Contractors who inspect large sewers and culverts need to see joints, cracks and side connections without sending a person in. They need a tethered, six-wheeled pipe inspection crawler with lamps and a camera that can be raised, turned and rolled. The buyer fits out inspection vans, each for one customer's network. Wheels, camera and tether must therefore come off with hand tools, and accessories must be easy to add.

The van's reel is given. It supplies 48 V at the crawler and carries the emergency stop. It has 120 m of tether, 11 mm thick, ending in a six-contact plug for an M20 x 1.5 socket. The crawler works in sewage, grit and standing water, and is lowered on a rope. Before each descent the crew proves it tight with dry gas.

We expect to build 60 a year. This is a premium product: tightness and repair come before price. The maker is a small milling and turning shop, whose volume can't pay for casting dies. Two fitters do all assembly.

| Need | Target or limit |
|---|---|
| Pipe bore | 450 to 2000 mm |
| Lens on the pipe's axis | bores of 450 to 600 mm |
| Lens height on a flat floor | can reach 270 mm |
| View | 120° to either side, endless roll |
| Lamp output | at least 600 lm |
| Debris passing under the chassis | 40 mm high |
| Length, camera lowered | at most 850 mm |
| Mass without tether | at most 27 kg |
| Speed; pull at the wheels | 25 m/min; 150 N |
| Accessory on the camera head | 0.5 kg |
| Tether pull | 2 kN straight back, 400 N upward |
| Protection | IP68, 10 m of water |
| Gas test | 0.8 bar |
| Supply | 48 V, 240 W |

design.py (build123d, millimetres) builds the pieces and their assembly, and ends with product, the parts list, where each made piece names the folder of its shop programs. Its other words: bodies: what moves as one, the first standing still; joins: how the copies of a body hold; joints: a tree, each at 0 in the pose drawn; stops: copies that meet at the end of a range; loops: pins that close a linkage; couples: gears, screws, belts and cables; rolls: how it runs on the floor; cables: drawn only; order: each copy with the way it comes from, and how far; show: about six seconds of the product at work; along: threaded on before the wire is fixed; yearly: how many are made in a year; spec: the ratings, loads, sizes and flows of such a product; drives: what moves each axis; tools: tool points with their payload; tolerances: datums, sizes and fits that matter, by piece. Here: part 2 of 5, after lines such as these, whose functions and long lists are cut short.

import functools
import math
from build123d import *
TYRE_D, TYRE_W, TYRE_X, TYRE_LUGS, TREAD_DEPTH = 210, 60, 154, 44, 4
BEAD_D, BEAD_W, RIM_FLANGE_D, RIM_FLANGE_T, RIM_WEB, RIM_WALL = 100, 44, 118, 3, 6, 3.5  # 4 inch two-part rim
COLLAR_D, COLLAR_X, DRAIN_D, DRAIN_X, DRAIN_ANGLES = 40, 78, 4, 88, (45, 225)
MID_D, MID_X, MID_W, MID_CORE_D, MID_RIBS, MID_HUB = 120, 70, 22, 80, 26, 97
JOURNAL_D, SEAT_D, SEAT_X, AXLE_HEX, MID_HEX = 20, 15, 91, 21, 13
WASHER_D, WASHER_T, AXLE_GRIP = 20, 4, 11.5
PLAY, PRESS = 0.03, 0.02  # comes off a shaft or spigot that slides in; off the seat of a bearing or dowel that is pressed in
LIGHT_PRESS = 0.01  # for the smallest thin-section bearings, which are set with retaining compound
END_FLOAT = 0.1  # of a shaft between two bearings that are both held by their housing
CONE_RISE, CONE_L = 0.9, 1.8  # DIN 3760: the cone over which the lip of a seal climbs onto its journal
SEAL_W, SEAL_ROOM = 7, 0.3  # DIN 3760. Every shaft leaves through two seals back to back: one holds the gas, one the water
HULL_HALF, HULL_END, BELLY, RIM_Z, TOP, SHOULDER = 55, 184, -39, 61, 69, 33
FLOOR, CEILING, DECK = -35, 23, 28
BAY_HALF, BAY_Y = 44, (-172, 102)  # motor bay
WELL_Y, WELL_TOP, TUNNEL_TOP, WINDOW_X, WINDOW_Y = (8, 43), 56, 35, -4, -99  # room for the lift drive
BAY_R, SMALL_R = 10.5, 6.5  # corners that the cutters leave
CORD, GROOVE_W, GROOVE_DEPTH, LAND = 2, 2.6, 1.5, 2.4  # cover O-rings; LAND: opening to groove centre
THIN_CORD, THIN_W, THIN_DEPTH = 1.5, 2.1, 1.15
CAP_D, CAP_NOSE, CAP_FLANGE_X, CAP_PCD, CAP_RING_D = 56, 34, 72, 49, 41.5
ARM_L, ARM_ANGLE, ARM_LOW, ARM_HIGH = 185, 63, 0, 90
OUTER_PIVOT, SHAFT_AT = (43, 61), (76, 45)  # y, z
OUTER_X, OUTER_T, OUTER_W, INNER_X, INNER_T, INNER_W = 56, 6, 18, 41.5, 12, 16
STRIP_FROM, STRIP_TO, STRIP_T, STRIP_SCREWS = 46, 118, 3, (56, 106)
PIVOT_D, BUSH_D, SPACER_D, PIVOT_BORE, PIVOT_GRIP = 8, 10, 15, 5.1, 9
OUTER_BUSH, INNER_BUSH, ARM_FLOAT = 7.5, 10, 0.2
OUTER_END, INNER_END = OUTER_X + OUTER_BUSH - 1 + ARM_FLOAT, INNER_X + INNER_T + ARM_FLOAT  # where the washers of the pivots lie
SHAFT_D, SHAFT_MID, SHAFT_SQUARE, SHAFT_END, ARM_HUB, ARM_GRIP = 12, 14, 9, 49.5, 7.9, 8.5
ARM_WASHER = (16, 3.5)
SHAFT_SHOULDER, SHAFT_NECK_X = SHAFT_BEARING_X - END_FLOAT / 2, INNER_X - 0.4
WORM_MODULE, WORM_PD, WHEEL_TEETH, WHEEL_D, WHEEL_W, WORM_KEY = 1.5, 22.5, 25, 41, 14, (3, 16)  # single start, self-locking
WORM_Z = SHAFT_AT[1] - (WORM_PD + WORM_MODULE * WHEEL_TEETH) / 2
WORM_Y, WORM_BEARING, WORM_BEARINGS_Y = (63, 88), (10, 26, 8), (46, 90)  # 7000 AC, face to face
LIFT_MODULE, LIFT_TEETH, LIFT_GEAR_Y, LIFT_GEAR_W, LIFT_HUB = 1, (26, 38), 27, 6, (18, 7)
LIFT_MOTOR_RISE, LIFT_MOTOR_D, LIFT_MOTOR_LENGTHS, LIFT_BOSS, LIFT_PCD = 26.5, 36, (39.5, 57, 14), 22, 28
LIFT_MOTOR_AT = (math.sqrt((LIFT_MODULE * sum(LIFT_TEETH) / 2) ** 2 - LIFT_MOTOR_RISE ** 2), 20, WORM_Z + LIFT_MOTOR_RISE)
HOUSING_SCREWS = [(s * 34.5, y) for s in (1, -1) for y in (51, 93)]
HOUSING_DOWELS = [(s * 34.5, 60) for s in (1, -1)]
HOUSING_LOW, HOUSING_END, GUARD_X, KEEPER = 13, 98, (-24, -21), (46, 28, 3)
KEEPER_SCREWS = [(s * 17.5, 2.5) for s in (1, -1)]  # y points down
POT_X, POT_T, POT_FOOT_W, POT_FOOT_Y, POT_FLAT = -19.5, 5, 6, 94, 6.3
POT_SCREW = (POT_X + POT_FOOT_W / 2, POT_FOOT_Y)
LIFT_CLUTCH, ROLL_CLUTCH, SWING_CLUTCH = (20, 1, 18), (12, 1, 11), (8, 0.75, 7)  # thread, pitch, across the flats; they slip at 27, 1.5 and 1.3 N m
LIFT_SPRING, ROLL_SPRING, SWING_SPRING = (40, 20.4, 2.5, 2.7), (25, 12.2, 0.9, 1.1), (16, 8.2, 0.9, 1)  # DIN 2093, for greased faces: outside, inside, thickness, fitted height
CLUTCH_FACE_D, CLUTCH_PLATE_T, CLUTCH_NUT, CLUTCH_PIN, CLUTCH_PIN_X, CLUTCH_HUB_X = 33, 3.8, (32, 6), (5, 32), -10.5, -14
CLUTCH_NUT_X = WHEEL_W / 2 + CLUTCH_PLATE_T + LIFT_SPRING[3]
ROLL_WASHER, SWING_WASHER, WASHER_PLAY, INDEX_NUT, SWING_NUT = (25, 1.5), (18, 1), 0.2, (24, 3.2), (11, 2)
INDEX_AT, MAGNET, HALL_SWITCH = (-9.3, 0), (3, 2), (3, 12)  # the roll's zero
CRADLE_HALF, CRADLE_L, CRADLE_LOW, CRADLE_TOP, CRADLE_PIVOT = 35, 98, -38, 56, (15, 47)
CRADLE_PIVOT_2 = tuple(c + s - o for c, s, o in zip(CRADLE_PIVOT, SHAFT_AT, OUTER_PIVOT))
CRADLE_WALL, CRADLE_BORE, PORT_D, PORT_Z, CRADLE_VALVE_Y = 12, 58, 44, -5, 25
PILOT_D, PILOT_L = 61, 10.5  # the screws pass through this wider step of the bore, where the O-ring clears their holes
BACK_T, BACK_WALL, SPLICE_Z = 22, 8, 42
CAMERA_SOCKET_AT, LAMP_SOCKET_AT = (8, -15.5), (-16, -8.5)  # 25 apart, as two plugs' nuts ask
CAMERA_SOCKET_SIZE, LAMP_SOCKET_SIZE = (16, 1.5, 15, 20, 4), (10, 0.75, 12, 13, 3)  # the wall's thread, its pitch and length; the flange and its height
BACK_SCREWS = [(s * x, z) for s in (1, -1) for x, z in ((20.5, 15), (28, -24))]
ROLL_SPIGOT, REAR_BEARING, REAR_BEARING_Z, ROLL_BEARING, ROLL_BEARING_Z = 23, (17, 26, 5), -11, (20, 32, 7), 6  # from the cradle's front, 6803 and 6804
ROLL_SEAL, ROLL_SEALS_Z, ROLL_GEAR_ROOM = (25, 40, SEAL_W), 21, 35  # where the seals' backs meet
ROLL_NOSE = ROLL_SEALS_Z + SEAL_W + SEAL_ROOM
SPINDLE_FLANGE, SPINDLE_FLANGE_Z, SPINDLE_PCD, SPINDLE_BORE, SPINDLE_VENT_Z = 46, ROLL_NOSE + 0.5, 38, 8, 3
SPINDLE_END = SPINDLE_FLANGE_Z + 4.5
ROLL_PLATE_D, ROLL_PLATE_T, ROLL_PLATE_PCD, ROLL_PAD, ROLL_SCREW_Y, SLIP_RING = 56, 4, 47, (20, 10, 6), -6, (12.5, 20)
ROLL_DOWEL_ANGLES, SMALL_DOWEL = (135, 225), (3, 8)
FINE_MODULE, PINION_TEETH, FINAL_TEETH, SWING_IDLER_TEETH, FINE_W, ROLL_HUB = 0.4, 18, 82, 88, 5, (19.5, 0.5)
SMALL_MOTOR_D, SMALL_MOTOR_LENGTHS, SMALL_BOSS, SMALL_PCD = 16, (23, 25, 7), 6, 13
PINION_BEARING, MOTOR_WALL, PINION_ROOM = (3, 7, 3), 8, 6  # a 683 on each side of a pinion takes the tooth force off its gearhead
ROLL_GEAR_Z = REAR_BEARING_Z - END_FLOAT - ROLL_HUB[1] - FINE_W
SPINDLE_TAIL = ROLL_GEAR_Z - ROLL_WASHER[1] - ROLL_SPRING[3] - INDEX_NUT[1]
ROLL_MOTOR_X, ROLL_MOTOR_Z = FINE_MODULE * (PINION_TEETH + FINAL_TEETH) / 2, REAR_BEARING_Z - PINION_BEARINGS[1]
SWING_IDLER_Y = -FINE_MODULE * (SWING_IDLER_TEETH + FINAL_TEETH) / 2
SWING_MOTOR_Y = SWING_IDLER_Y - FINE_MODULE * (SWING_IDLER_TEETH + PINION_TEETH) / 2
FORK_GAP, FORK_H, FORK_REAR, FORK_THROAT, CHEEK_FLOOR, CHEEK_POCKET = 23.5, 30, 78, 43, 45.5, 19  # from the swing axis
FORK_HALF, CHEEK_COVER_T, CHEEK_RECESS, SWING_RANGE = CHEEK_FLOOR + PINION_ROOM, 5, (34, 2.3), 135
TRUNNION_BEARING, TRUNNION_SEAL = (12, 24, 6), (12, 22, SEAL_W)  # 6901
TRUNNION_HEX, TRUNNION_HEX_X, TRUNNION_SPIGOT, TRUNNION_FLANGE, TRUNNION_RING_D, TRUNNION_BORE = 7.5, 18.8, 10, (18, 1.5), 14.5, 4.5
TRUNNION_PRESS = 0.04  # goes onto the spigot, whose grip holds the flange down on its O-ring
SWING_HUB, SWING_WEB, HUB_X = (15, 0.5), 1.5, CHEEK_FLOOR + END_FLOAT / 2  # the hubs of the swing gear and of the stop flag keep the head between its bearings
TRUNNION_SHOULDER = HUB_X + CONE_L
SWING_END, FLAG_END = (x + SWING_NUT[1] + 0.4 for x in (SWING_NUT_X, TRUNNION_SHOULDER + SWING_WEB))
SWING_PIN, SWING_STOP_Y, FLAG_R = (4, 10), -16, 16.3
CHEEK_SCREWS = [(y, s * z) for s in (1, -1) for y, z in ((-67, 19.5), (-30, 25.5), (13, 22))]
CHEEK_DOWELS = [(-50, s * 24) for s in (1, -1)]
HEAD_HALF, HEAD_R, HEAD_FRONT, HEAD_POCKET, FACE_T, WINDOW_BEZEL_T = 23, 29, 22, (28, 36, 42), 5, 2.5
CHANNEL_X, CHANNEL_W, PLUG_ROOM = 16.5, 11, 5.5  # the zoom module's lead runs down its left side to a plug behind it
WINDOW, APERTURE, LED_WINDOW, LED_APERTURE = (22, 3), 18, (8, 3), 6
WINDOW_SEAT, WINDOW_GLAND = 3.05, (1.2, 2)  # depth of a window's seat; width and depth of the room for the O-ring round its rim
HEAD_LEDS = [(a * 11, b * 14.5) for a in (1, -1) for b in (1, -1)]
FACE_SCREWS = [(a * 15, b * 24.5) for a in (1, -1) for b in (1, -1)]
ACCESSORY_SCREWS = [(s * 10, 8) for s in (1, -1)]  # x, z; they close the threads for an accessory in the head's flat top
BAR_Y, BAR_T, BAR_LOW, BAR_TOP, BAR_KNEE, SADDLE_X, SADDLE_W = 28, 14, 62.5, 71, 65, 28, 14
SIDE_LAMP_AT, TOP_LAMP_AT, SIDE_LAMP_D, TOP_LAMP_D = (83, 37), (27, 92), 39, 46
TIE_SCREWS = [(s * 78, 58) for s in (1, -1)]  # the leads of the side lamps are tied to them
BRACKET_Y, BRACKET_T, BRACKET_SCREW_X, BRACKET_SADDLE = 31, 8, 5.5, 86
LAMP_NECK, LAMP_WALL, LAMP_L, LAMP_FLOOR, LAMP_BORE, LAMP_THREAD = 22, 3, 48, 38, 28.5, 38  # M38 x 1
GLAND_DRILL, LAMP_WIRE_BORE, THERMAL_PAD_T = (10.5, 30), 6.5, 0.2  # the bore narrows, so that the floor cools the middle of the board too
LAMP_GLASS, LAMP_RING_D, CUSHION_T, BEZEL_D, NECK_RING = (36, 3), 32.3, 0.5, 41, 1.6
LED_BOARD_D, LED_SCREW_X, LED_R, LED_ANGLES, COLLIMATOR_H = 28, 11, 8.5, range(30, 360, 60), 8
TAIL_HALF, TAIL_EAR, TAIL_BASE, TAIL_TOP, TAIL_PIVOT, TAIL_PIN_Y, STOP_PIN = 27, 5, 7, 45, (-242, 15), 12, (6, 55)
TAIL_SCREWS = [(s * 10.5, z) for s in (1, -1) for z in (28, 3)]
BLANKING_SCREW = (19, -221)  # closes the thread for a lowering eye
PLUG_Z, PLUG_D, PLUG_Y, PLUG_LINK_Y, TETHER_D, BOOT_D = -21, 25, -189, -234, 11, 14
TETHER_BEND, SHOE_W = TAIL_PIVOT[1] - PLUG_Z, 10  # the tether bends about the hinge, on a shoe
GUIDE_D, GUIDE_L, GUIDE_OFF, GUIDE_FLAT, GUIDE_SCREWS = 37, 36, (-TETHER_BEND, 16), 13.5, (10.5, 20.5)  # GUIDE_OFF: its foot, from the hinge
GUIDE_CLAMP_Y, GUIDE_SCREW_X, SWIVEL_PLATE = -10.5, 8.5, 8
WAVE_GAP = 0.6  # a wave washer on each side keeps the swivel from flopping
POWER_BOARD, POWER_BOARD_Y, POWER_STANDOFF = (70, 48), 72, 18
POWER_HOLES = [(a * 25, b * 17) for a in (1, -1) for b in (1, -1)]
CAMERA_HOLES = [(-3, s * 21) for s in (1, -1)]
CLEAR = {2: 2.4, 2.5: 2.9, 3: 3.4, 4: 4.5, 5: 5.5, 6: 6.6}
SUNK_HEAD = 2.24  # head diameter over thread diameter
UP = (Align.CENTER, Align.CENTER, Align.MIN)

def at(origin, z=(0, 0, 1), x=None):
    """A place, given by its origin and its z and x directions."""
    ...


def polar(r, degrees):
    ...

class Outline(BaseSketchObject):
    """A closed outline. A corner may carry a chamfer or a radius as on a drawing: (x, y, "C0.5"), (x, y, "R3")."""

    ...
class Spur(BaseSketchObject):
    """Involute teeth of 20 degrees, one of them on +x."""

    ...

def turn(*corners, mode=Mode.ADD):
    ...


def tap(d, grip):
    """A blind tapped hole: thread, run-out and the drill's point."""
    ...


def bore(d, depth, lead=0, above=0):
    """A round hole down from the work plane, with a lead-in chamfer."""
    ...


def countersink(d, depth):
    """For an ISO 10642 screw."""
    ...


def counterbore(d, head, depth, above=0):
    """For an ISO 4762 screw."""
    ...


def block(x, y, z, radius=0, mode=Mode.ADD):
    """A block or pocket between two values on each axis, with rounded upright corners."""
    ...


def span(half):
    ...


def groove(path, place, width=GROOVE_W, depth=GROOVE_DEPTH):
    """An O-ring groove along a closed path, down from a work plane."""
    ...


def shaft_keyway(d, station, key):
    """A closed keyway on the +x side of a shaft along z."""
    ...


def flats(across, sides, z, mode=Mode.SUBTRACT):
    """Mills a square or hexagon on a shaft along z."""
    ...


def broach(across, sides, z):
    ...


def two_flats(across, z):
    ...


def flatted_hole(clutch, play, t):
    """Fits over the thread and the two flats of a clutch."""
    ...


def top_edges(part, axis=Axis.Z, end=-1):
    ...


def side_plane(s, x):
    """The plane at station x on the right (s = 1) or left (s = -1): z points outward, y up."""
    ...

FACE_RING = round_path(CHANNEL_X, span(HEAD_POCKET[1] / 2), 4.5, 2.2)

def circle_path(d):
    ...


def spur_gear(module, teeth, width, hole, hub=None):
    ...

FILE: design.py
def make_tyre():
    """2.50-4 with a centre rib and staggered, wavy cross grooves."""
    r, w, bead, flange, seat = TYRE_D / 2, TYRE_W / 2, BEAD_W / 2, RIM_FLANGE_D / 2, BEAD_D / 2 - 1.2  # the bead is stretched over the rim
    wall = [(seat, bead), (flange + 0.5, bead), (flange + 8, w - 1, "R12"), (r - 22, w + 0.5, "R40"), (r - 4, w - 4.5, "R6")]
    under = [(BEAD_D / 2, w + 5), (r - 19, w + 0.5), (r - 3.5 - TREAD_DEPTH, w - 7)]
    both = lambda half, crown: (*half, crown, *[(p[0], -p[1], *p[2:]) for p in reversed(half)])
    with BuildPart() as cutter:
        with BuildSketch(Plane((r - 22, 0, 0), x_dir=(0, 0, 1), z_dir=(1, 0, 0))):
            Outline((2.5, -0.8), (9, 0.6), (15, -2.2), (21, -1.2), (w + 2, -3), (w + 2, 3), (21, 3.2), (15, 1.4), (9, 3.6), (2.5, 1.2))
        extrude(amount=25)
        turn(*both(under, (r - TREAD_DEPTH, 0)), mode=Mode.SUBTRACT)
    with BuildPart() as tyre:
        turn(*both(wall, (r + 0.8, 0, "R60")))
        with PolarLocations(0, TYRE_LUGS):
            with Locations(Location(), Rot(0, 0, 180 / TYRE_LUGS) * Rot(180, 0, 0)):
                add(cutter.part, mode=Mode.SUBTRACT, clean=False)
    return tyre.part


def make_middle_core():
    face = MID_X + MID_W
    with BuildPart() as core:
        turn((CAP_D / 2 + 1.5, MID_X), (MID_CORE_D / 2, MID_X, "C0.5"), (MID_CORE_D / 2, face), (COLLAR_D / 2 + 1.5, face), (COLLAR_D / 2, MID_HUB), (MID_HEX / 2, MID_HUB),
             (MID_HEX / 2, SEAT_X), (CAP_NOSE / 2 + 0.5, SEAT_X), (CAP_NOSE / 2 + 0.5, COLLAR_X + 0.5), (CAP_D / 2 + 1.5, COLLAR_X + 0.5))
        broach(MID_HEX, 6, (SEAT_X, MID_HUB))
    return core.part


def make_middle_tyre():
    """Bonded to its core; ribbed, and tapered outward to suit the wall of a small pipe."""
    r, face = MID_D / 2, MID_X + MID_W
    with BuildPart() as rib_gap:
        with BuildSketch(Plane.XZ):
            Outline((r + 2, MID_X - 1), (r - 5, MID_X - 1), (r - 5.5, MID_X + 11), (r - 13, face + 1), (r + 2, face + 1))
        extrude(amount=2.75, both=True)
    with BuildPart() as tyre:
        turn((MID_CORE_D / 2, MID_X), (r, MID_X), (r - 0.5, MID_X + 13, "R10"), (r - 9, face), (MID_CORE_D / 2, face))
        with PolarLocations(0, MID_RIBS):
            add(rib_gap.part, mode=Mode.SUBTRACT)
    return tyre.part


def end_washer(d, t, screw):
    sunk = (SUNK_HEAD * screw - CLEAR[screw]) / 2
    with BuildPart() as washer:
        turn((CLEAR[screw] / 2, 0), (d / 2, 0), (d / 2, t, "C0.8"), (CLEAR[screw] / 2, t, f"C{sunk}"))
    return washer.part


def make_wheel_washer():
    return end_washer(WASHER_D, WASHER_T, 6)


# ======== Lift
def make_lift_shaft():
    """Both journals are hardened and ground. Each seal slides over a cone at the end, and climbs onto its journal from a neck behind the square."""
    r, journal, neck, foot = (SHAFT_MID - PLAY) / 2, SHAFT_D / 2, SHAFT_D / 2 - CONE_RISE, SHAFT_NECK_X
    half = [(r, SHAFT_SHOULDER, "C0.3"), (journal, SHAFT_SHOULDER), (journal, foot - CONE_L), (neck, foot), (neck, foot + 1), (journal, foot + 1), (journal, SHAFT_END - CONE_L), (neck, SHAFT_END), (0, SHAFT_END)]
    with BuildPart() as shaft:
        turn(*[(p[0], -p[1], *p[2:]) for p in reversed(half)], *half)
        with Locations(at((SHAFT_MID / 2, 0, CLUTCH_PIN_X), (1, 0, 0))):
            bore(CLUTCH_PIN[0], SHAFT_MID)
        block((POT_FLAT, SHAFT_MID), span(SHAFT_MID), (-SHAFT_END, CLUTCH_HUB_X), mode=Mode.SUBTRACT)  # drives the potentiometer
        for z in ((INNER_X, SHAFT_END), (-SHAFT_END, -INNER_X)):
            flats(SHAFT_SQUARE - PLAY, 4, z)
        with Locations((0, 0, SHAFT_END), at((0, 0, -SHAFT_END), (0, 0, -1))):
            tap(5, ARM_GRIP)
    return shaft.part


def make_clutch_hub():
    """Pinned to the lift shaft through its flange. The worm wheel turns on its barrel when the clutch slips."""
    barrel, flange, face, end = LIFT_CLUTCH[0] / 2, CLUTCH_FACE_D / 2, -WHEEL_W / 2, CLUTCH_NUT_X + CLUTCH_NUT[1]
    with BuildPart() as hub:
        turn((SHAFT_MID / 2, CLUTCH_HUB_X, "C0.3"), (flange, CLUTCH_HUB_X, "C0.3"), (flange, face), (barrel, face), (barrel, end, "C0.6"), (SHAFT_MID / 2, end, "C0.5"))
        two_flats(LIFT_CLUTCH[2], (WHEEL_W / 2 - 0.5, end))
        with Locations(at((flange, 0, CLUTCH_PIN_X), (1, 0, 0))):
            bore(CLUTCH_PIN[0], CLUTCH_FACE_D)
    return hub.part


def make_clutch_plate():
    r, hole = LIFT_SPRING[0] / 2, LIFT_CLUTCH[2] / 2
    with BuildPart() as plate:
        turn((hole, 0), (CLUTCH_FACE_D / 2, 0), (CLUTCH_FACE_D / 2, 1.5), (r, 1.5, "C0.5"), (r, CLUTCH_PLATE_T), (hole, CLUTCH_PLATE_T))
        flatted_hole(LIFT_CLUTCH, 2 * PLAY, CLUTCH_PLATE_T)
    return plate.part


def make_worm_shaft():
    """z is the distance along the hull."""
    journal, collar = WORM_BEARING[0] / 2, 6.5
    rear, gear = WORM_BEARINGS_Y[0] + WORM_BEARING[2], LIFT_GEAR_Y + LIFT_GEAR_W + LIFT_HUB[1]
    with BuildPart() as shaft:
        turn((0, LIFT_GEAR_Y), (4 - PLAY / 2, LIFT_GEAR_Y, "C0.4"), (4 - PLAY / 2, gear), (journal, gear, "C0.3"), (journal, rear), (collar, rear), (collar, WORM_Y[0]), (journal, WORM_Y[0]),
             (journal, HOUSING_END, "C0.4"), (0, HOUSING_END))
        shaft_keyway(WORM_BEARING[0], SHAFT_AT[0], WORM_KEY)
        block(span(4), (3, 5), (gear - LIFT_HUB[1], gear - 0.5), mode=Mode.SUBTRACT)  # flat for the set screw
    return shaft.part


def lift_gear(teeth):
    with BuildPart() as gear:
        add(spur_gear(LIFT_MODULE, teeth, LIFT_GEAR_W, 8, LIFT_HUB))
        with Locations(at((0, LIFT_HUB[0] / 2, LIFT_GEAR_W + LIFT_HUB[1] / 2), (0, 1, 0))):
            bore(4, LIFT_HUB[0] / 2)  # M4
    return gear.part


def make_lift_pinion():
    return lift_gear(LIFT_TEETH[0])


def make_lift_gear():
    return lift_gear(LIFT_TEETH[1])


def make_worm_housing():
    """Carries the worm's bearings and, on a bracket, the lift motor; a rib keeps the leads off the gears. It stands in the hull's frame."""
    x, y, z = LIFT_MOTOR_AT
    half, start, web = BAY_HALF - 5, WORM_BEARINGS_Y[0] - 5, 35
    with BuildPart() as housing:
        with BuildSketch(Plane.XY.offset(HOUSING_LOW)):
            Outline((-half, start), (GUARD_X[0], start, "R3.2"), (GUARD_X[0], y + 4, "R1.4"), (GUARD_X[1], y + 4, "R1.4"), (GUARD_X[1], start, "R3.2"),
                    (web, start, "R3.2"), (web, y + 6, "R3.2"), (3, y + 6), (3, y), (half, y), (half, HOUSING_END, "C2"), (-half, HOUSING_END, "C2"))
        extrude(amount=CEILING - HOUSING_LOW)
        with BuildSketch(Plane.XY.offset(CEILING)):
            Outline((3, y), (half, y), (half, y + 14), (web, y + 14), (web, y + 6, "R3.2"), (3, y + 6))
        extrude(amount=WELL_TOP - 1 - CEILING)
        with BuildSketch(Plane.XZ.offset(-start)):
            Outline((-21, WORM_Z - 16), (21, WORM_Z - 16), (21, CEILING), (13.5, CEILING), (5.5, CEILING + 8), (-5.5, CEILING + 8), (-13.5, CEILING), (-21, CEILING))
        extrude(amount=start - HOUSING_END)
        block(span(half), (SHAFT_AT[0] - 16, SHAFT_AT[0] + 15.5), (CEILING, CEILING + 8), mode=Mode.SUBTRACT)  # the wheel and its clutch dip in here
        with Locations(at((0, HOUSING_END, WORM_Z), (0, 1, 0))):
            bore(WORM_BEARING[1], HOUSING_END - WORM_BEARINGS_Y[0], 0.4)
            bore(WORM_BEARING[1] - 6, HOUSING_END - start)
            with Locations(KEEPER_SCREWS):
                tap(4, 7)
        with Locations(at((x, y, z), (0, -1, 0))):
            bore(LIFT_BOSS + 0.05, 6, 0.4)
        with Locations(at((x, y + 6, z), (0, 1, 0))):
            with PolarLocations(LIFT_PCD / 2, 4, 45):
                countersink(3, 6)
        with Locations([(x, y, CEILING) for x, y in HOUSING_SCREWS]):
            bore(CLEAR[4], CEILING - HOUSING_LOW)
        with Locations([(x, y, CEILING) for x, y in HOUSING_DOWELS]):
            bore(4, CEILING - HOUSING_LOW)
        with Locations((*POT_SCREW, CEILING)):
            tap(3, 5)
        with Locations([at((x, POWER_BOARD_Y + y, HOUSING_LOW), (0, 0, -1)) for x, y in POWER_HOLES]):
            tap(3, 6)
    return housing.part


def make_keeper():
    """Takes the worm's forward thrust from the outer ring of its front bearing. Its upper corners clear the walls of the nose bay."""
    w, h, t = KEEPER
    with BuildPart() as keeper:
        with BuildSketch():
            Outline((-w / 2, h / 2, "R6"), (w / 2, h / 2, "R6"), (w / 2, -3, "R4"), (9, -h / 2, "R6"), (-9, -h / 2, "R6"), (-w / 2, -3, "R4"))
        extrude(amount=t)
        with Locations((0, 0, t)):
            bore(WORM_BEARING[1] - 9, t)
            with Locations(KEEPER_SCREWS):
                countersink(4, t)
    return keeper.part


def inner_arm(side):
    """Driven by the square of the lift shaft. Its neck steps aside for the spacer of the outer arm. Outer face up."""
    w, neck = INNER_W / 2, ARM_L - 33.5
    outline = [(-11, -11, "R11"), (4, -11, "R11"), (14, -w, "R12"), (neck - 32, -w, "R20"), (neck - 4, -w - 4, "R20"), (ARM_L - 14, -9, "R20"), (ARM_L + 9, -9, "R9"), (ARM_L + 9, 9, "R9"),
               (ARM_L - 12, 9, "R9"), (neck + 7, 3.5, "R7"), (neck - 6, 3.5, "R7"), (neck - 14, w, "R7"), (14, w, "R12"), (4, 11, "R11"), (-11, 11, "R11")]
    with BuildPart() as arm:
        with BuildSketch():
            Outline(*[(p[0], side * p[1], *p[2:]) for p in outline])
        extrude(amount=INNER_T)
        with Locations((0, 0, INNER_T)):
            bore(ARM_WASHER[0] + 0.5, INNER_T - ARM_HUB)
        broach(SHAFT_SQUARE, 4, (0, ARM_HUB))
        with Locations(at((ARM_L, 0, 0), (0, 0, -1))):
            bore(BUSH_D, INNER_T, 0.4)
        with Locations([at((s, 0, 0), (0, 0, -1)) for s in STRIP_SCREWS]):
            tap(3, 5)
    return arm.part


def make_right_inner_arm():
    return inner_arm(1)


def make_left_inner_arm():
    return inner_arm(-1)


def make_outer_arm():
    with BuildPart() as arm:
        with BuildSketch():
            with Locations((ARM_L / 2, 0)):
                SlotCenterToCenter(ARM_L, OUTER_W)
        extrude(amount=OUTER_T)
        with Locations([at((s, 0, 0), (0, 0, -1)) for s in (0, ARM_L)]):
            bore(BUSH_D, OUTER_T, 0.4)
    return arm.part


def make_arm_strip():
    """Guides the cradle between the inner arms as it comes down."""
    with BuildPart() as strip:
        block((STRIP_FROM, STRIP_TO), span(INNER_W / 2), (0, STRIP_T), 3)
        with Locations([(s, 0, STRIP_T) for s in STRIP_SCREWS]):
            countersink(3, STRIP_T)
    return strip.part


def make_arm_washer():
    return end_washer(*ARM_WASHER, 5)


def pivot(seat, end, arm=None):
    """A sleeve that one screw clamps on its seat, so that the arm's bush can't loosen it. On the cradle a wide shoulder reaches out to the arm."""
    r, hole = (PIVOT_D - PLAY) / 2, PIVOT_BORE / 2
    shoulder = arm and arm - 1 - ARM_FLOAT - seat
    foot = [(SPACER_D / 2, 0, "C0.5"), (SPACER_D / 2, shoulder, "C0.5"), (r, shoulder)] if arm else [(r, 0)]
    with BuildPart() as sleeve:
        turn((hole, 0), *foot, (r, end - seat, "C0.3"), (hole, end - seat))
    return sleeve.part


def make_base_pivot():
    return pivot(HULL_HALF, OUTER_END)


def make_outer_pivot():
    return pivot(CRADLE_HALF, OUTER_END, OUTER_X)


def make_inner_pivot():
    return pivot(CRADLE_HALF, INNER_END, INNER_X)


def make_cradle():
    """Hangs level between the arms, and houses the roll drive and the camera board."""
    with BuildPart() as cradle:
        with BuildSketch(Plane.YZ):
            Outline((0, CRADLE_LOW), (CRADLE_L, CRADLE_LOW), (CRADLE_L, -CRADLE_LOW), (CRADLE_PIVOT_2[0] + 12, -CRADLE_LOW), (CRADLE_PIVOT_2[0] + 12, CRADLE_TOP, "C9"), (0, CRADLE_TOP, "C9"))
        extrude(amount=CRADLE_HALF, both=True)
        with Locations(at((0, CRADLE_L, 0), (0, 1, 0))):
            bore(PILOT_D, PILOT_L + 0.5, 0.5)
            with Locations((0, 0, -PILOT_L - 0.5)):
                bore(CRADLE_BORE, ROLL_SPIGOT + 0.5 - PILOT_L, 1)
            bore(CRADLE_BORE - 1, CRADLE_L - CRADLE_WALL)
        with Locations(at((0, 0, PORT_Z), (0, -1, 0))):
            bore(PORT_D, CRADLE_WALL)
        groove(circle_path(PORT_D + 4.5), at((0, 0, PORT_Z), (0, -1, 0)), THIN_W, THIN_DEPTH)
        with Locations([at((x, 0, z), (0, -1, 0)) for x, z in BACK_SCREWS]):
            tap(3, 7)
        with Locations(at((0, 0, SPLICE_Z), (0, -1, 0))):
            tap(3, 6)
        for s in (1, -1):
            with Locations([at((s * CRADLE_HALF, y, z), (s, 0, 0)) for y, z in (CRADLE_PIVOT, CRADLE_PIVOT_2)]):
                tap(5, PIVOT_GRIP)
            with Locations(at((0, CRADLE_L + ROLL_SCREW_Y, -s * CRADLE_LOW), (0, 0, s))):
                countersink(4, 10)
            with Locations((s * SADDLE_X, BAR_Y + BAR_T / 2, CRADLE_TOP)):
                tap(5, 10)
        with Locations(at((0, CRADLE_VALVE_Y, CRADLE_LOW), (0, 0, -1))):
            bore(14, 3)
            bore(8, 16)  # M8 for the camera's gas valve
    return cradle.part


def make_cradle_back():
    """The pear-shaped cover behind the cradle; z points rearward."""
    with BuildPart() as back:
        with BuildSketch():
            Outline((-37.5, -33, "R13"), (37.5, -33, "R13"), (37.5, 2, "R12"), (11.5, 37, "R16"), (-11.5, 37, "R16"), (-37.5, 2, "R12"))
        extrude(amount=BACK_T)
        chamfer(top_edges(back), 2)
        with Locations(at((0, PORT_Z, 0), (0, 0, -1))):
            bore(PORT_D, BACK_T - BACK_WALL)
        with Locations((*CAMERA_SOCKET_AT, BACK_T)):
            bore(CAMERA_SOCKET_SIZE[0], BACK_WALL)  # M16 x 1.5 for the camera's M12 socket
        with Locations((*LAMP_SOCKET_AT, BACK_T)):
            bore(LAMP_SOCKET_SIZE[0], BACK_WALL)  # M10 x 0.75 for the lamps' M8 socket
        with Locations([(x, z, BACK_T) for x, z in BACK_SCREWS]):
            counterbore(3, 9, BACK_T)
    return back.part


# ======== Camera. Roll pieces count z forward from the cradle's front
def pinion_seat():
    """For a 683, which is pressed in flush and takes no thrust."""
    bore(PINION_BEARING[1] - LIGHT_PRESS, PINION_BEARING[2] + 0.6, 0.3)


def motor_seat():
    """Through the wall before a camera motor, from the pinion's side: the inner 683, the gearhead's boss, and two screws."""
    pinion_seat()
    bore(SMALL_BOSS + 0.05, MOTOR_WALL)
    with Locations((0, SMALL_PCD / 2), (0, -SMALL_PCD / 2)):
        countersink(2, MOTOR_WALL)


def make_roll_housing():
    r, pilot, ring, room, seal = (CRADLE_BORE - PLAY) / 2, (PILOT_D - PLAY) / 2, -ROLL_SPIGOT + 3, ROLL_GEAR_ROOM / 2, ROLL_SEAL[1] / 2
    front, rear, web, seals = (ROLL_BEARING[1] - PRESS) / 2, (REAR_BEARING[1] - LIGHT_PRESS) / 2, REAR_BEARING_Z + REAR_BEARING[2], ROLL_SEALS_Z - SEAL_W
    with BuildPart() as housing:
        turn((room, -ROLL_SPIGOT, "C0.5"), (r, -ROLL_SPIGOT, "C1"), (r, ring), (CRADLE_BORE / 2 - GROOVE_DEPTH, ring), (CRADLE_BORE / 2 - GROOVE_DEPTH, ring + GROOVE_W), (r, ring + GROOVE_W),
             (r, -PILOT_L), (pilot, -PILOT_L, "C0.5"), (pilot, 0), (CRADLE_HALF - 1, 0), (CRADLE_HALF - 1, ROLL_NOSE, "C8"),
             (seal, ROLL_NOSE, "C0.5"), (seal, seals), (front, seals, "C0.5"), (front, ROLL_BEARING_Z), (front - 2, ROLL_BEARING_Z), (front - 2, 0), (rear - 1.5, 0),
             (rear - 1.5, web), (rear, web), (rear, REAR_BEARING_Z, "C0.3"), (room, REAR_BEARING_Z))
        with BuildSketch(Plane.XY.offset(-ROLL_SPIGOT)):  # room for the pinion and the pad of the roll plate
            with Locations((ROLL_MOTOR_X, 0)):
                SlotOverall(ROLL_PAD[0] + 1, ROLL_PAD[1] + 1, rotation=90)
        extrude(amount=ROLL_SPIGOT + REAR_BEARING_Z, mode=Mode.SUBTRACT)
        with Locations(at((ROLL_MOTOR_X, 0, REAR_BEARING_Z), (0, 0, -1))):
            pinion_seat()
        with Locations(at((0, 0, -ROLL_SPIGOT), (0, 0, -1))):
            with PolarLocations(ROLL_PLATE_PCD / 2, 3, 60):
                tap(3, 6)
            with Locations([polar(ROLL_PLATE_PCD / 2, a) for a in ROLL_DOWEL_ANGLES]):
                bore(SMALL_DOWEL[0] - PRESS, SMALL_DOWEL[1] / 2 + 0.6)
        with Locations([at((0, s * PILOT_D / 2, ROLL_SCREW_Y), (0, s, 0)) for s in (1, -1)]):
            tap(4, 8.5)
    return housing.part


def make_spindle():
    """Hardened and ground under the seals. A cross hole lets the gas past the slip ring."""
    gear, shoulder, flange = REAR_BEARING_Z - END_FLOAT, ROLL_BEARING_Z + ROLL_BEARING[2], SPINDLE_FLANGE_Z
    tail, rear, r, land = ROLL_CLUTCH[0] / 2, REAR_BEARING[0] / 2, ROLL_BEARING[0] / 2, ROLL_SEAL[0] / 2
    with BuildPart() as spindle:
        turn((SPINDLE_BORE / 2, SPINDLE_TAIL, "C0.3"), (tail, SPINDLE_TAIL, "C0.5"), (tail, gear), (rear, gear, "C0.3"), (rear, 0), (r, 0, "C0.5"), (r, shoulder), (land - CONE_RISE, shoulder), (land, shoulder + CONE_L),
             (land, flange), (SPINDLE_FLANGE / 2, flange), (SPINDLE_FLANGE / 2, SPINDLE_END), (6 - PLAY / 2, SPINDLE_END), (6 - PLAY / 2, SPINDLE_END + 2, "C0.3"), (SPINDLE_BORE / 2, SPINDLE_END + 2, "C0.5"))
        two_flats(ROLL_CLUTCH[2], (SPINDLE_TAIL, ROLL_GEAR_Z + 0.5))
        with Locations(at((r, 0, SPINDLE_VENT_Z), (1, 0, 0))):
            bore(2, r)
        with Locations(at((0, 0, flange), (0, 0, -1))):
            with PolarLocations(SPINDLE_PCD / 2, 4, 45):
                countersink(3, SPINDLE_END - flange)
    return spindle.part


def make_roll_gear():
    """Its hub bears on the spindle's shoulder, and keeps the spindle in its bearings."""
    return spur_gear(FINE_MODULE, FINAL_TEETH, FINE_W, ROLL_CLUTCH[0] + PLAY, ROLL_HUB)


def clutch_washer(clutch, d, t):
    with BuildPart() as washer:
        Cylinder(d / 2, t, align=UP)
        flatted_hole(clutch, WASHER_PLAY, t)
    return washer.part


def make_roll_washer():
    return clutch_washer(ROLL_CLUTCH, *ROLL_WASHER)


def make_index_nut():
    """Sets the roll clutch, and carries the magnet that marks the roll's zero; the controller is taught its angle once."""
    d, t = INDEX_NUT
    with BuildPart() as nut:
        turn((ROLL_CLUTCH[0] / 2, 0), (d / 2, 0), (d / 2, t), (ROLL_CLUTCH[0] / 2, t))
        with Locations((*INDEX_AT, t)):
            bore(MAGNET[0] + 0.05, MAGNET[1])
        with Locations((0, 9, t), (0, -9, t)):
            bore(2.5, t)  # for a pin spanner
    return nut.part


def make_fine_pinion():
    """Sits on the D shaft of a camera motor, between two bearings."""
    with BuildPart() as pinion:
        with BuildSketch():
            Spur(FINE_MODULE, PINION_TEETH)
        extrude(amount=FINE_W)
        with BuildSketch():
            Circle(1.5 + PLAY / 2)
            with Locations((0, 2 + PLAY / 2)):
                Rectangle(4, 2, mode=Mode.SUBTRACT)
        extrude(amount=FINE_W, mode=Mode.SUBTRACT)
    return pinion.part


def make_roll_plate():
    """Carries the roll motor, the slip ring, the index switch and the camera board; z points rearward. Two dowels bring the pinion's bearings into line."""
    length, width, high = ROLL_PAD
    with BuildPart() as plate:
        Cylinder(ROLL_PLATE_D / 2, ROLL_PLATE_T, align=UP)
        with BuildSketch():
            with Locations((ROLL_MOTOR_X, 0)):
                SlotOverall(length, width, rotation=90)
        extrude(amount=-high)
        with Locations((0, 0, ROLL_PLATE_T)):
            bore(SLIP_RING[0] + 0.1, ROLL_PLATE_T, 0.3)
            with PolarLocations(ROLL_PLATE_PCD / 2, 3, 60):
                bore(CLEAR[3], ROLL_PLATE_T)
            with Locations([polar(ROLL_PLATE_PCD / 2, a) for a in ROLL_DOWEL_ANGLES]):
                bore(SMALL_DOWEL[0], ROLL_PLATE_T)
            with Locations(INDEX_AT):
                bore(HALL_SWITCH[0] + 0.05, ROLL_PLATE_T)
        with BuildSketch(Plane.XY.offset(MOTOR_WALL - high)):  # the motor's recess, open to the rim
            with Locations((ROLL_MOTOR_X + SMALL_MOTOR_D / 2, 0)):
                SlotCenterToCenter(SMALL_MOTOR_D, SMALL_MOTOR_D + 0.4)
        extrude(amount=ROLL_PLATE_T, mode=Mode.SUBTRACT)
        with Locations([at((x, y, 0), (0, 0, -1)) for x, y in CAMERA_HOLES]):
            countersink(3, ROLL_PLATE_T)
        with Locations(at((ROLL_MOTOR_X, 0, -high), (0, 0, -1))):
            motor_seat()
    return plate.part


def cheek_outline():
    return [(-FORK_REAR, -FORK_H, "R12"), (FORK_H, -FORK_H, f"R{FORK_H}"), (FORK_H, FORK_H, f"R{FORK_H}"), (-FORK_REAR, FORK_H, "R12")]


def cheek_pocket():
    """The edge of the pocket that holds the swing gears on one side and the wire loop on the other."""
    with BuildSketch() as pocket:
        half = [(-FORK_REAR + 5, 8, "R9.5"), (SWING_IDLER_Y - 8, CHEEK_POCKET, f"R{CHEEK_POCKET}"), (CHEEK_POCKET, CHEEK_POCKET, f"R{CHEEK_POCKET}")]
        Outline(*half, *[(y, -z, corner) for y, z, corner in reversed(half)])
    return pocket.sketch


def make_camera_fork():
    """Its origin lies on the swing axis."""
    with BuildPart() as fork:
        with BuildSketch(Plane.YZ):
            Outline(*cheek_outline())
        extrude(amount=FORK_HALF, both=True)
        block(span(FORK_GAP), (-FORK_THROAT, 2 * FORK_H), span(FORK_H), SMALL_R, Mode.SUBTRACT)
        for s in (1, -1):
            cheek = lambda x: Plane.YZ.offset(s * x).location
            extrude(cheek(CHEEK_FLOOR) * cheek_pocket(), amount=FORK_HALF - CHEEK_FLOOR, dir=(s, 0, 0), mode=Mode.SUBTRACT)
            groove(CHEEK_RING, side_plane(1, FORK_HALF) if s > 0 else at((-FORK_HALF, 0, 0), (-1, 0, 0), (0, 1, 0)), THIN_W, THIN_DEPTH)
            with Locations(side_plane(s, CHEEK_FLOOR)):
                bore(TRUNNION_BEARING[1] - LIGHT_PRESS, TRUNNION_BEARING[2], 0.3)
                with Locations((0, 0, -TRUNNION_BEARING[2])):
                    bore(TRUNNION_SEAL[1], 2 * SEAL_W + SEAL_ROOM, 0.4)
                bore(TRUNNION_FLANGE[0] + 1, CHEEK_FLOOR - FORK_GAP)  # the trunnion's flange passes
            with Locations([at((s * FORK_HALF, y, z), (s, 0, 0)) for y, z in CHEEK_SCREWS]):
                tap(3, 5)
        with BuildSketch(Plane.YZ.offset(-CHEEK_FLOOR)):  # room for the swing motor and the wires behind it
            with Locations((SWING_MOTOR_Y - 4, 0)):
                SlotCenterToCenter(8, SMALL_MOTOR_D + 2)
        extrude(amount=2 * CHEEK_FLOOR - MOTOR_WALL, mode=Mode.SUBTRACT)
        with Locations(at((CHEEK_FLOOR, SWING_MOTOR_Y, 0), (1, 0, 0))):
            motor_seat()
        with Locations([at((FORK_HALF, y, z), (1, 0, 0)) for y, z in CHEEK_DOWELS]):
            bore(SMALL_DOWEL[0] - PRESS, SMALL_DOWEL[1] - 2)
        with Locations(at((CHEEK_FLOOR, SWING_IDLER_Y, 0), (1, 0, 0)), at((-CHEEK_FLOOR, SWING_STOP_Y, 0), (-1, 0, 0))):
            bore(SWING_PIN[0] - PRESS, 5.6)
        with Locations(at((0, -FORK_REAR, 0), (0, -1, 0))):
            bore(12, 2.5, 0.3)
            bore(SPINDLE_BORE, FORK_REAR + SWING_MOTOR_Y - 8)
            with PolarLocations(SPINDLE_PCD / 2, 4, 45):
                tap(3, 5.5)
        groove(circle_path(22.5), at((0, -FORK_REAR, 0), (0, -1, 0)), THIN_W, THIN_DEPTH)
    return fork.part


CHEEK_RING = cheek_pocket().wire().offset_2d(2)

def make_cheek_cover():
    """One piece serves both cheeks. On the right it stands on two dowels, and holds the outer bearing of the swing pinion."""
    with BuildPart() as cover:
        with BuildSketch():
            Outline(*cheek_outline())
        extrude(amount=CHEEK_COVER_T)
        chamfer(top_edges(cover), 1)
        Cylinder(CHEEK_RECESS[0] / 2, CHEEK_RECESS[1], align=UP, mode=Mode.SUBTRACT)  # over the swing clutch, or over the wire loop
        with Locations(at((SWING_MOTOR_Y, 0, 0), (0, 0, -1))):
            pinion_seat()
        with Locations([at((y, z, 0), (0, 0, -1)) for y, z in CHEEK_DOWELS]):
            bore(SMALL_DOWEL[0], 3.3)
        with Locations([(y, z, CHEEK_COVER_T) for y, z in CHEEK_SCREWS]):
            countersink(3, CHEEK_COVER_T)
    return cover.part


def trunnion(start, end, hole=0):
    """Pressed into the head through the empty bore of the fork, until its flange seats over an O-ring; a hexagon drives the head. z is the station.
    The seals and the bearing then go onto its hardened, ground journal from outside, over a cone."""
    spigot, flange, r, stud, seat = (TRUNNION_SPIGOT + TRUNNION_PRESS) / 2, TRUNNION_FLANGE[0] / 2, TRUNNION_BEARING[0] / 2, SWING_CLUTCH[0] / 2, HEAD_HALF + TRUNNION_FLANGE[1]
    with BuildPart() as part:
        turn((hole / 2, start), (spigot - 0.6, start, "C0.3"), (spigot - 0.6, TRUNNION_HEX_X), (spigot, TRUNNION_HEX_X + 0.6), (spigot, HEAD_HALF), (flange, HEAD_HALF), (flange, seat), (r, seat, "R0.5"),
             (r, HUB_X), (r - CONE_RISE, TRUNNION_SHOULDER), (stud, TRUNNION_SHOULDER), (stud, end, "C0.4"), (hole / 2, end, "C0.3") if hole else (0, end))
        flats(TRUNNION_HEX - PLAY, 6, (start, TRUNNION_HEX_X))
    return part.part


def make_gear_trunnion():
    """Its shoulder is one face of the swing clutch."""
    with BuildPart() as part:
        add(trunnion(HEAD_POCKET[0] / 2 + 0.3, SWING_END))
        two_flats(SWING_CLUTCH[2], (TRUNNION_SHOULDER + SWING_WEB - 0.3, SWING_END))
    return part.part


def make_wire_trunnion():
    with BuildPart() as part:
        add(trunnion(CHANNEL_X + 0.3, FLAG_END, TRUNNION_BORE))
        two_flats(SWING_CLUTCH[2], (TRUNNION_SHOULDER, FLAG_END))
    return part.part


def make_swing_gear():
    """Its hub reaches over the trunnion's cone to the bearing; the washer and the spring of its clutch lie in its recess. z = 0 is the hub's face."""
    (hub, rise), hole, cone, recess = SWING_HUB, (SWING_CLUTCH[0] + PLAY) / 2, TRUNNION_BEARING[0] / 2 + 0.2, SWING_WASHER[0] / 2 + 0.5
    with BuildPart() as gear:
        with BuildSketch(Plane.XY.offset(rise)):
            Spur(FINE_MODULE, FINAL_TEETH)
        extrude(amount=FINE_W)
        Cylinder(hub / 2, rise, align=UP)
        turn((0, 0), (cone, 0), (cone, CONE_L), (hole, CONE_L), (hole, CONE_L + SWING_WEB), (recess, CONE_L + SWING_WEB), (recess, rise + FINE_W), (0, rise + FINE_W), mode=Mode.SUBTRACT)
    return gear.part


def make_stop_flag():
    """Meets a pin in the cheek at both ends of the swing; that spares the wires and zeroes the encoder. The pin lies toward +x; z = 0 is the hub's face."""
    flank, hub, top = SWING_RANGE + math.degrees(math.asin(SWING_PIN[0] / 2 / -SWING_STOP_Y)), SWING_HUB[0] / 2, CONE_L + SWING_WEB
    with BuildPart() as flag:
        with BuildSketch(Plane.XY.offset(SWING_HUB[1])):
            Circle(FLAG_R)
            Outline((0, 0), polar(2 * FLAG_R, flank), polar(2 * FLAG_R, -flank), mode=Mode.INTERSECT)
            Circle(hub)
        extrude(amount=top - SWING_HUB[1])
        fillet([edge for edge in flag.edges().filter_by(Axis.Z) if -hub < edge.center().X < 0], 2.2)
        Cylinder(hub, SWING_HUB[1], align=UP)
        Cylinder(TRUNNION_BEARING[0] / 2 + 0.2, CONE_L, align=UP, mode=Mode.SUBTRACT)
        flatted_hole(SWING_CLUTCH, 2 * PLAY, top)
    return flag.part


def make_swing_washer():
    return clutch_washer(SWING_CLUTCH, *SWING_WASHER)


def make_swing_idler():
    return spur_gear(FINE_MODULE, SWING_IDLER_TEETH, PINION_ROOM - 0.5, 4.05)


def make_camera_head():
    """Its origin lies on the swing axis; z points along the line of sight."""
    with BuildPart() as head:
        with BuildSketch(Plane.YZ):
            Outline((-HEAD_R, HEAD_FRONT), (-HEAD_R, -HEAD_R, f"R{HEAD_R}"), (HEAD_R, -HEAD_R, f"R{HEAD_R}"), (HEAD_R, HEAD_FRONT))
        extrude(amount=HEAD_HALF, both=True)
        chamfer([e for end in (0, -1) for e in top_edges(head, Axis.X, end) if e.center().Z < HEAD_FRONT - 1], 2)
        block(span(HEAD_POCKET[0] / 2), span(HEAD_POCKET[1] / 2), (HEAD_FRONT - HEAD_POCKET[2], HEAD_FRONT), 4.5, Mode.SUBTRACT)
        block((-CHANNEL_X, CHANNEL_W), span(CHANNEL_W / 2), (HEAD_FRONT - HEAD_POCKET[2] - PLUG_ROOM, HEAD_FRONT), 5.2, Mode.SUBTRACT)
        groove(FACE_RING, Pos(0, 0, HEAD_FRONT), THIN_W, THIN_DEPTH)
        with Locations([(x, y, HEAD_FRONT) for x, y in FACE_SCREWS]):
            tap(3, 6.5)
        with Locations([at((x, -HEAD_R, z), (0, -1, 0)) for x, z in ACCESSORY_SCREWS]):
            tap(4, 5)  # blind, clear of the gas room
        for s in (1, -1):
            with Locations(side_plane(s, HEAD_HALF)):
                bore(TRUNNION_SPIGOT, HEAD_HALF - TRUNNION_HEX_X + 0.3, 0.3)
            groove(circle_path(TRUNNION_RING_D), side_plane(s, HEAD_HALF), THIN_W, THIN_DEPTH)
        with BuildSketch(Plane.YZ):
            RegularPolygon(TRUNNION_HEX / 2, 6, major_radius=False, rotation=30)
        extrude(amount=HEAD_HALF, both=True, mode=Mode.SUBTRACT)
    return head.part


def make_camera_face():
    """The lens and each LED look through a window of their own, so that no light reaches the lens through the glass. An O-ring seals the rim of each."""
    with BuildPart() as face:
        block(span(HEAD_HALF), span(HEAD_R), (0, FACE_T), 6)
        with Locations((0, 0, FACE_T)):
            for places, (d, _), aperture in (([(0, 0)], WINDOW, APERTURE), (HEAD_LEDS, LED_WINDOW, LED_APERTURE)):
                with Locations(places):
                    bore(d + 2 * WINDOW_GLAND[0], WINDOW_GLAND[1])
                    bore(d + 0.1, WINDOW_SEAT)
                    bore(aperture, FACE_T)
            with Locations(FACE_SCREWS):
                bore(CLEAR[3], FACE_T)
    return face.part


def make_window_bezel():
    """Holds the five windows and their O-rings in the face against the gas."""
    with BuildPart() as bezel:
        block(span(HEAD_HALF), span(HEAD_R), (0, WINDOW_BEZEL_T), 6)
        chamfer(top_edges(bezel), 0.8)
        with Locations((0, 0, WINDOW_BEZEL_T)):
            bore(APERTURE + 1, WINDOW_BEZEL_T, 1)
            with Locations(HEAD_LEDS):
                bore(LED_APERTURE + 0.2, WINDOW_BEZEL_T, 1)
            with Locations(FACE_SCREWS):
                countersink(3, WINDOW_BEZEL_T)
    return bezel.part


# ======== Lamps; z points forward
def make_lamp_bar():
    x, z = SIDE_LAMP_AT
    with BuildPart() as bar:
        with BuildSketch():
            half = [(BAR_KNEE, BAR_TOP, "R12"), (x + 12.5, z + 14.9), (x, z), (x - 12.5, z + 14.9), (x - 9, z + 19, "R2.7"), (BAR_KNEE - 1, BAR_LOW, "R8")]
            Outline(*half, *[(-p[0], *p[1:]) for p in reversed(half)])
            with Locations((x, z), (-x, z)):
                Circle(SIDE_LAMP_D / 2)
        extrude(amount=BAR_T)
        with Locations((x, z, BAR_T), (-x, z, BAR_T)):
            bore(LAMP_NECK, BAR_T - LAMP_WALL, 0.4)
            bore(12.2, BAR_T)
        with Locations([at((*xy, 0), (0, 0, -1)) for xy in TIE_SCREWS]):
            tap(2.5, 6)
        for s in (1, -1):
            with Locations(at((s * SADDLE_X, BAR_TOP, BAR_T / 2), (0, 1, 0))):
                countersink(5, BAR_TOP - BAR_LOW)
            with Locations(at((s * BRACKET_SCREW_X, BAR_TOP, BRACKET_Y + BRACKET_T / 2 - BAR_Y), (0, 1, 0))):
                bore(4, BAR_TOP - BAR_LOW)  # M4
    return bar.part


def make_saddle():
    """Carries the lamp bar on the cradle."""
    gap = BAR_LOW - CRADLE_TOP
    with BuildPart() as saddle:
        with BuildSketch(Plane.YZ):
            Outline((-4, 0), (BAR_T, 0), (BAR_T, gap), (0, gap), (0, BAR_TOP - CRADLE_TOP + 2), (-4, BAR_TOP - CRADLE_TOP + 2))
        extrude(amount=SADDLE_W / 2, both=True)
        with Locations((0, BAR_T / 2, gap)):
            bore(CLEAR[5], gap)
    return saddle.part


def make_lamp_bracket():
    """Stands on the bar and carries the two top lamps."""
    x, z = TOP_LAMP_AT
    with BuildPart() as bracket:
        with BuildSketch():
            half = [(x + 9, BAR_TOP), (x + 14, z - 10, "R10"), (x + 14, z + 14, "R14"), (x - 14, z + 14, "R14"), (x - 14, BRACKET_SADDLE, "R2.7")]
            Outline(*half, *[(-p[0], *p[1:]) for p in reversed(half)])
        extrude(amount=BRACKET_T)
        with Locations((x, z, BRACKET_T), (-x, z, BRACKET_T)):
            bore(LAMP_NECK, BRACKET_T - LAMP_WALL, 0.4)
            bore(12.2, BRACKET_T)
        with Locations([at((s * BRACKET_SCREW_X, BRACKET_SADDLE, BRACKET_T / 2), (0, 1, 0)) for s in (1, -1)]):
            bore(CLEAR[4], BRACKET_SADDLE - BAR_TOP)
    return bracket.part


def lamp_can(neck, fins):
    """fins: the outside from the neck's shoulder to the bezel. The gland draws the neck into its seat, where an O-ring seals it."""
    r, root, thread = (LAMP_NECK - PLAY) / 2, LAMP_NECK / 2 - THIN_DEPTH, LAMP_THREAD / 2
    drill, deep, wires = GLAND_DRILL[0] / 2, GLAND_DRILL[1], LAMP_WIRE_BORE / 2
    with BuildPart() as can:
        turn((6, 0), (r, 0, "C0.5"), (r, NECK_RING), (root, NECK_RING), (root, NECK_RING + THIN_W), (r, NECK_RING + THIN_W), (r, neck + 0.3), *fins,
             (thread - 1, LAMP_L - 8), (thread - 1, LAMP_L - 6), (thread, LAMP_L - 6), (thread, LAMP_L, "C0.6"),
             (LAMP_BORE / 2, LAMP_L), (LAMP_BORE / 2, LAMP_FLOOR), (wires, LAMP_FLOOR), (wires, deep + (drill - wires) * math.tan(math.radians(20))), (drill, deep), (drill, 12), (6, 12))
        groove(circle_path(LAMP_RING_D), Pos(0, 0, LAMP_L), THIN_W, THIN_DEPTH)  # the glass lies on the lands at both sides
        with Locations((LED_SCREW_X, 0, LAMP_FLOOR), (-LED_SCREW_X, 0, LAMP_FLOOR)):
            tap(2.5, 4.2)
    return can.part


def ribs(start, radii, root):
    """Cooling ribs 2 wide at a pitch of 4."""
    return [p for k, r in enumerate(radii) for p in ((r, start + 4 * k), (r, start + 4 * k + 2), (root(r), start + 4 * k + 2), (root(r), start + 4 * k + 4))]


def make_side_lamp_can():
    neck, r = BAR_T - LAMP_WALL, SIDE_LAMP_D / 2
    return lamp_can(neck, [(r, neck + 0.3), *ribs(16, [r] * 5, lambda r: r - 2)[1:], (r, 36), (r, LAMP_L - 8)])


def make_top_lamp_can():
    neck, r = BRACKET_T - LAMP_WALL, TOP_LAMP_D / 2
    return lamp_can(neck, [(r - 7, neck + 0.3), (r - 7, 12), *ribs(12, [r - 4, r - 2, r - 1, r, r, r], lambda r: r - 3), (r, 36), (r, LAMP_L - 8)])


def make_bezel():
    glass, thread = LAMP_L + LAMP_GLASS[1] + CUSHION_T, LAMP_THREAD / 2
    with BuildPart() as bezel:
        turn((thread, LAMP_L - 7.5), (BEZEL_D / 2, LAMP_L - 7.5, "C0.3"), (BEZEL_D / 2, glass + 2, "C1"), (LAMP_BORE / 2, glass + 2, "C1"), (LAMP_BORE / 2, glass),
             (LAMP_GLASS[0] / 2 + 0.2, glass), (LAMP_GLASS[0] / 2 + 0.2, LAMP_L + 1.5), (thread + 0.3, LAMP_L + 1.5), (thread + 0.3, LAMP_L - 0.5), (thread, LAMP_L - 0.5))
    return bezel.part


# ======== Tail
def make_tail_fork():
    """It stands in the hull's frame."""
    y, z = TAIL_PIVOT
    base, inner, bridge = -HULL_END - TAIL_BASE, TAIL_HALF - TAIL_EAR, TAIL_TOP - 9
    with BuildPart() as fork:
        with BuildSketch(Plane.YZ):
            Outline((-HULL_END, BELLY), (-HULL_END, TAIL_TOP), (y + 13, TAIL_TOP), (y - 7, TAIL_TOP - 10), (y - 9, z - 7, "C3"), (y + 22, z - 7, "R12"), (base, z - 22, "R6.5"), (base, BELLY))
        extrude(amount=TAIL_HALF, both=True)
        with BuildSketch(Plane.XZ.offset(-base)):
            Outline((-inner, BELLY), (inner, BELLY), (inner, bridge, f"R{SMALL_R}"), (-inner, bridge, f"R{SMALL_R}"))  # round corners under the bridge
        extrude(amount=base - y + 20, mode=Mode.SUBTRACT)
        block(span(inner), (y - 20, y + 14), (bridge - SMALL_R, TAIL_TOP), 5.5, Mode.SUBTRACT)
        block((-inner, 0), (y + 29, base), (bridge - SMALL_R, TAIL_TOP), 5.5, Mode.SUBTRACT)  # window for the lowering hook
        with Locations(at((0, base, PLUG_Z), (0, -1, 0))):
            bore(PLUG_D + 3, TAIL_BASE)
        with Locations([at((x, base, z), (0, -1, 0)) for x, z in TAIL_SCREWS]):
            countersink(5, TAIL_BASE)
        for s in (1, -1):
            with Locations(at((s * TAIL_HALF, y, z), (s, 0, 0))):
                bore(6.05, TAIL_EAR)
            with Locations(at((s * TAIL_HALF, y + TAIL_PIN_Y, z), (s, 0, 0))):
                bore(STOP_PIN[0], TAIL_EAR)
        with Locations((*BLANKING_SCREW, TAIL_TOP)):
            bore(8, 3)
            bore(4, TAIL_TOP - bridge + SMALL_R)  # M4
    return fork.part


def make_swivel():
    """Carries the guide, and the shoe on which the tether bends. Its heel and its toe meet the stop pin, upright and level. Its origin lies on the hinge."""
    pad, low = GUIDE_OFF[0] + GUIDE_FLAT, GUIDE_OFF[1]
    front, top, boss, pin, shoe = pad + SWIVEL_PLATE, low + GUIDE_L - 8, 7.5, STOP_PIN[0] / 2, TETHER_BEND - TETHER_D / 2 - 0.2
    with BuildPart() as swivel:
        with BuildSketch(Plane.YZ) as profile:
            Outline((pad, low - 4), (pad, top), (front, top, "C2"), (front, low + 2, "R3.2"), (TAIL_PIN_Y + 3, 7), (TAIL_PIN_Y + 3, pin), (0, pin), (-pin, 0), (-pin, -TAIL_PIN_Y - 3), (-8, -TAIL_PIN_Y - 3), (-8, -4))
            Circle(boss)
            fillet([v for v in profile.vertices() if abs(math.hypot(v.X, v.Y) - boss) < 0.01], 2.7)
        extrude(amount=15, both=True)
        with BuildSketch(Plane.YZ):
            Circle(shoe)
            Outline((-pin, 0), (-shoe, 0), (-shoe, -shoe), (-pin, -shoe), mode=Mode.INTERSECT)
            Outline((-pin, 0), (-shoe, 0), (-shoe, low - 4, "R3"), (pad, low - 4, "R2.7"), (pad, low), (front, low))
        extrude(amount=SHOE_W / 2, both=True)
        with BuildSketch(Plane.YZ):
            Circle(boss)
        extrude(amount=TAIL_HALF - TAIL_EAR - WAVE_GAP, both=True)
        with Locations(side_plane(1, TAIL_HALF)):
            bore(6.05, 2 * TAIL_HALF)
        with Locations([at((GUIDE_SCREW_X, front, low + z), (0, 1, 0)) for z in GUIDE_SCREWS]):
            countersink(4, SWIVEL_PLATE)
    return swivel.part


def guide_blank():
    with BuildPart() as blank:
        turn((TETHER_D / 2 + 0.25, 0, "C1"), (GUIDE_D / 2, 0, "R4"), (GUIDE_D / 2, GUIDE_L, "R10"), (TETHER_D / 2 + 0.25, GUIDE_L, "C1.5"))
    return blank.part


def make_guide():
    """A fairlead: it keeps the tether on the shoe, and turns the swivel up or back with it. The tether lies in from the left and slides behind the jaw."""
    with BuildPart() as guide:
        add(guide_blank())
        block((-GUIDE_D, 0), (-GUIDE_D, TETHER_D / 2 + 1), (0, GUIDE_L), mode=Mode.SUBTRACT)
        block(span(GUIDE_D), (GUIDE_FLAT, GUIDE_D), (0, GUIDE_L), mode=Mode.SUBTRACT)
        with Locations([at((GUIDE_SCREW_X, GUIDE_FLAT, z), (0, 1, 0)) for z in GUIDE_SCREWS]):
            tap(4, 8)
        with Locations([at((GUIDE_D / 2, GUIDE_CLAMP_Y, z), (1, 0, 0)) for z in GUIDE_SCREWS]):
            counterbore(4, GUIDE_D / 2 - 5, GUIDE_D / 2)
    return guide.part
